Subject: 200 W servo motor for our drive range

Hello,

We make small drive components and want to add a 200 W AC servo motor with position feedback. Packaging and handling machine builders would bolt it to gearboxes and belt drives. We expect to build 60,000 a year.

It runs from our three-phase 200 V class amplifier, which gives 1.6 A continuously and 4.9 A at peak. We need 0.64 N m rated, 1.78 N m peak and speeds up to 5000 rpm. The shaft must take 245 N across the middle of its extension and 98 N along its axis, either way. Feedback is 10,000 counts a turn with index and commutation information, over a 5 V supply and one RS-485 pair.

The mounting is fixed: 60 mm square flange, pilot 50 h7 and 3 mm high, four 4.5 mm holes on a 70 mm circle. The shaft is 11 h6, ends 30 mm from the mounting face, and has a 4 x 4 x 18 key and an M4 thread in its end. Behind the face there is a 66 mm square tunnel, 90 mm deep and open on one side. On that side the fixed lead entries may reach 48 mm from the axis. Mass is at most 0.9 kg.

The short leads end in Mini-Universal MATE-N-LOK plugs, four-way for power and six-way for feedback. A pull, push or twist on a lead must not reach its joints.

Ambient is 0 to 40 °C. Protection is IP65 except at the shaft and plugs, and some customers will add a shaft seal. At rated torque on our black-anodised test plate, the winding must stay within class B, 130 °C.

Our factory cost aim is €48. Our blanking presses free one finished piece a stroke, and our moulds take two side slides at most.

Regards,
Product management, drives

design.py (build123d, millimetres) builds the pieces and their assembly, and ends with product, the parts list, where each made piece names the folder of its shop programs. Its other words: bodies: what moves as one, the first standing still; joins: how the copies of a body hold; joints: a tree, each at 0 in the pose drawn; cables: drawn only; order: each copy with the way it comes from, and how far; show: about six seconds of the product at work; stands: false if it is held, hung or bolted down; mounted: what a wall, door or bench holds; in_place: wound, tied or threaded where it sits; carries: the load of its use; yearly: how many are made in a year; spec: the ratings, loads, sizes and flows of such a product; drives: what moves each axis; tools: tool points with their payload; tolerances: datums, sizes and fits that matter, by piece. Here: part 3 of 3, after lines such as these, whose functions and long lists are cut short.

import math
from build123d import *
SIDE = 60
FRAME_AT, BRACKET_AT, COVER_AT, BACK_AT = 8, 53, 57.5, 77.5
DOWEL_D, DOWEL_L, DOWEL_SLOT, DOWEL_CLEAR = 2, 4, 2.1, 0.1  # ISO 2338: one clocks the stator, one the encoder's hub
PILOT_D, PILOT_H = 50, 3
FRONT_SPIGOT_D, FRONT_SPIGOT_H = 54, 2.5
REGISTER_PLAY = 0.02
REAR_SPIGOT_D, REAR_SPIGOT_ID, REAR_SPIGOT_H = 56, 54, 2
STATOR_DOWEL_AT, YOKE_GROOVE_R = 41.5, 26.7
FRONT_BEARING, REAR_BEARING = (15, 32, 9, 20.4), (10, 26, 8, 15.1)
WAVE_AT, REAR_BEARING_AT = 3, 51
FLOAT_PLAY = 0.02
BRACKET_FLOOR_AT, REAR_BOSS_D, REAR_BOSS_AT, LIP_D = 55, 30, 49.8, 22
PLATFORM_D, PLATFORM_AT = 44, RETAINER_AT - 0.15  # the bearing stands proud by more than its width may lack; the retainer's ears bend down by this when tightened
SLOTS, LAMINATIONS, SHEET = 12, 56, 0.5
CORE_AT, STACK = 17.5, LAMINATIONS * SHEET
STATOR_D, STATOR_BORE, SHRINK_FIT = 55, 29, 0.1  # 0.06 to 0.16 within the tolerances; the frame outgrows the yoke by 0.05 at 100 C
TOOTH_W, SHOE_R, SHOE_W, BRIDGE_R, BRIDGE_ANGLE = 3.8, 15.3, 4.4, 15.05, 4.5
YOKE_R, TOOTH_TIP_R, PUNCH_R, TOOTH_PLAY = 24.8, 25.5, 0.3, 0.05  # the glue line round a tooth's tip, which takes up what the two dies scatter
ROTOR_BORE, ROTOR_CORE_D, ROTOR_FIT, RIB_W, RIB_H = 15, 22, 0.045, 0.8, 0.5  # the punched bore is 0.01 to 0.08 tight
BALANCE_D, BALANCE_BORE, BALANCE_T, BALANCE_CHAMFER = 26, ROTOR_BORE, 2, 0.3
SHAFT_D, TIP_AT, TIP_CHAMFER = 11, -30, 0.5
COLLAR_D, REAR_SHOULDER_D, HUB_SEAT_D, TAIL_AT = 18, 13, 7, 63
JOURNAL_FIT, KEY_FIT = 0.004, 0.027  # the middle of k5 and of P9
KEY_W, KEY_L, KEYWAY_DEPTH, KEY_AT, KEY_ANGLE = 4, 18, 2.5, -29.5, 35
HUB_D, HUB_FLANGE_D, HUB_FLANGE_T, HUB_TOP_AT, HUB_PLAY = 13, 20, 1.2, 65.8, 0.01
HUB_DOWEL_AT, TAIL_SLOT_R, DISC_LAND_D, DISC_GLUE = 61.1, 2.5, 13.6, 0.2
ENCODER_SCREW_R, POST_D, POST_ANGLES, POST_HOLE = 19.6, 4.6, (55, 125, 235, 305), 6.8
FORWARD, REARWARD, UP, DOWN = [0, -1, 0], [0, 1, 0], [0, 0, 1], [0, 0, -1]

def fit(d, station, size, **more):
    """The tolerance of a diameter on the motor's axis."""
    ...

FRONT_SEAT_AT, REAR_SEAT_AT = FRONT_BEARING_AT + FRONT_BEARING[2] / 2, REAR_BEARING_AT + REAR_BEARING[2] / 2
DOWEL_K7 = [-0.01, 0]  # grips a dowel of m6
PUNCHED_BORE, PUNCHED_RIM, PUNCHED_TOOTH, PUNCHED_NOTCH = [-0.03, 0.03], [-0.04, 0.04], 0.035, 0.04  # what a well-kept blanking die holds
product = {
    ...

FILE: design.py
    # The registers' play and the run-outs below take 0.18 at most of the air gap's 0.4.
    "tolerances": {
        "Shaft": {"general": "ISO 2768-fH", "features": [
            fit(SHAFT_D, TIP_AT / 2, "h6", position=0.02, ra=0.8),
            fit(FRONT_BEARING[0] + JOURNAL_FIT, FRONT_SEAT_AT, [-0.003, 0.005], ra=0.4), fit(REAR_BEARING[0] + JOURNAL_FIT, REAR_SEAT_AT, [-0.003, 0.003], ra=0.4),  # k5 on the nominal bores
            fit(ROTOR_BORE + ROTOR_FIT, CORE_AT + STACK / 2, "js6", position=0.02), fit(HUB_SEAT_D - HUB_PLAY, HUB_DOWEL_AT, "h6", position=0.01),
            {"at": [0, SHAFT_D / 2 - KEYWAY_DEPTH / 2, KEY_AT + KEY_L], "size": "JS9"}]},  # the keyway's width, gauged at its round end: P9 on the nominal size
        "Flange": {"general": "ISO 2768-mK", "datums": [[SIDE / 2 - 1, 0, FRAME_AT], [(FRONT_SPIGOT_D - REGISTER_PLAY) / 2, 0, FRAME_AT + 1]], "features": [
            fit(FRONT_SPIGOT_D - REGISTER_PLAY, FRAME_AT + 1, "h7"), fit(PILOT_D, -PILOT_H / 2, "h7", position=0.04),
            fit(FRONT_BEARING[1] + FLOAT_PLAY, FRONT_SEAT_AT, "JS7", position=0.02, ra=0.8)]},
        "Frame": {"general": "ISO 2768-mK", "datums": [[SIDE / 2 - 1, 0, BRACKET_AT], [STATOR_D / 2, 0, CORE_AT + STACK / 2]], "features": [
            fit(STATOR_D, CORE_AT + STACK / 2, [-0.02, 0]), fit(FRONT_SPIGOT_D, FRAME_AT + 1, "H7", position=0.02), fit(REAR_SPIGOT_D, BRACKET_AT - 1, "H7", position=0.02),
            {"at": [DOWEL_D / 2, SIDE / 2 - 1, STATOR_DOWEL_AT], "size": DOWEL_K7}]},
        "Rear bracket": {"general": "ISO 2768-mK", "datums": [[SIDE / 2 - 1, 0, BRACKET_AT], [(REAR_SPIGOT_D - REGISTER_PLAY) / 2, 0, BRACKET_AT - 1]], "features": [
            fit(REAR_SPIGOT_D - REGISTER_PLAY, BRACKET_AT - 1, "h7"), fit(REAR_BEARING[1], REAR_SEAT_AT, "H7", position=0.04, ra=0.8),
            {"at": [(LIP_D + REAR_BEARING[1]) / 4, 0, REAR_BEARING_AT], "place": 0.02}, {"at": [0, -ENCODER_SCREW_R, PLATFORM_AT], "place": 0.02}]},
        "Disc hub": {"general": "ISO 2768-fH", "features": [fit(HUB_SEAT_D, HUB_DOWEL_AT, "H6"), {"at": [DOWEL_D / 2, HUB_D / 2 - 1, HUB_DOWEL_AT], "size": DOWEL_K7}]},
        "Balance ring": {"general": "ISO 2768-fH", "features": [fit(BALANCE_BORE, BALANCE_T / 2, "H7")]},
        "Rotor lamination": {"general": "ISO 2768-fH", "features": [fit(ROTOR_BORE, SHEET / 2, PUNCHED_BORE)]},
        "Stator star lamination": {"general": "ISO 2768-fH", "features": [
            fit(STATOR_BORE, SHEET / 2, "JS10"), *[{"at": [x, y, SHEET / 2], "place": PUNCHED_TOOTH} for x, y in ((0, TOOTH_TIP_R), (TOOTH_W / 2, YOKE_R))]]},
        "Stator yoke lamination": {"general": "ISO 2768-fH", "features": [
            fit(STATOR_D + SHRINK_FIT, SHEET / 2, PUNCHED_RIM), {"at": [0, TOOTH_TIP_R + TOOTH_PLAY, SHEET / 2], "place": PUNCHED_NOTCH}]},  # the notch's width takes the tooth within the general tolerance
    },
    "stands": False,
    "mounted": ["Flange-1"],
    "carries": [{"on": ["Shaft-1"], "newtons": 245}],
    "spec": {"grams": 800, "volts": 200, "watts": 200, "ip": 65, "rpm": 5000, "celsius": [0, 40], "ambient": 40, "mates": [["Flange-1", "PCD 70"]],
             "loads": [{"joint": "shaft", "newton_metres": 1.78}, {"on": "Shaft-1", "newtons": 98, "way": REARWARD, "at": [0, TIP_AT, SIDE / 2]}]},
}
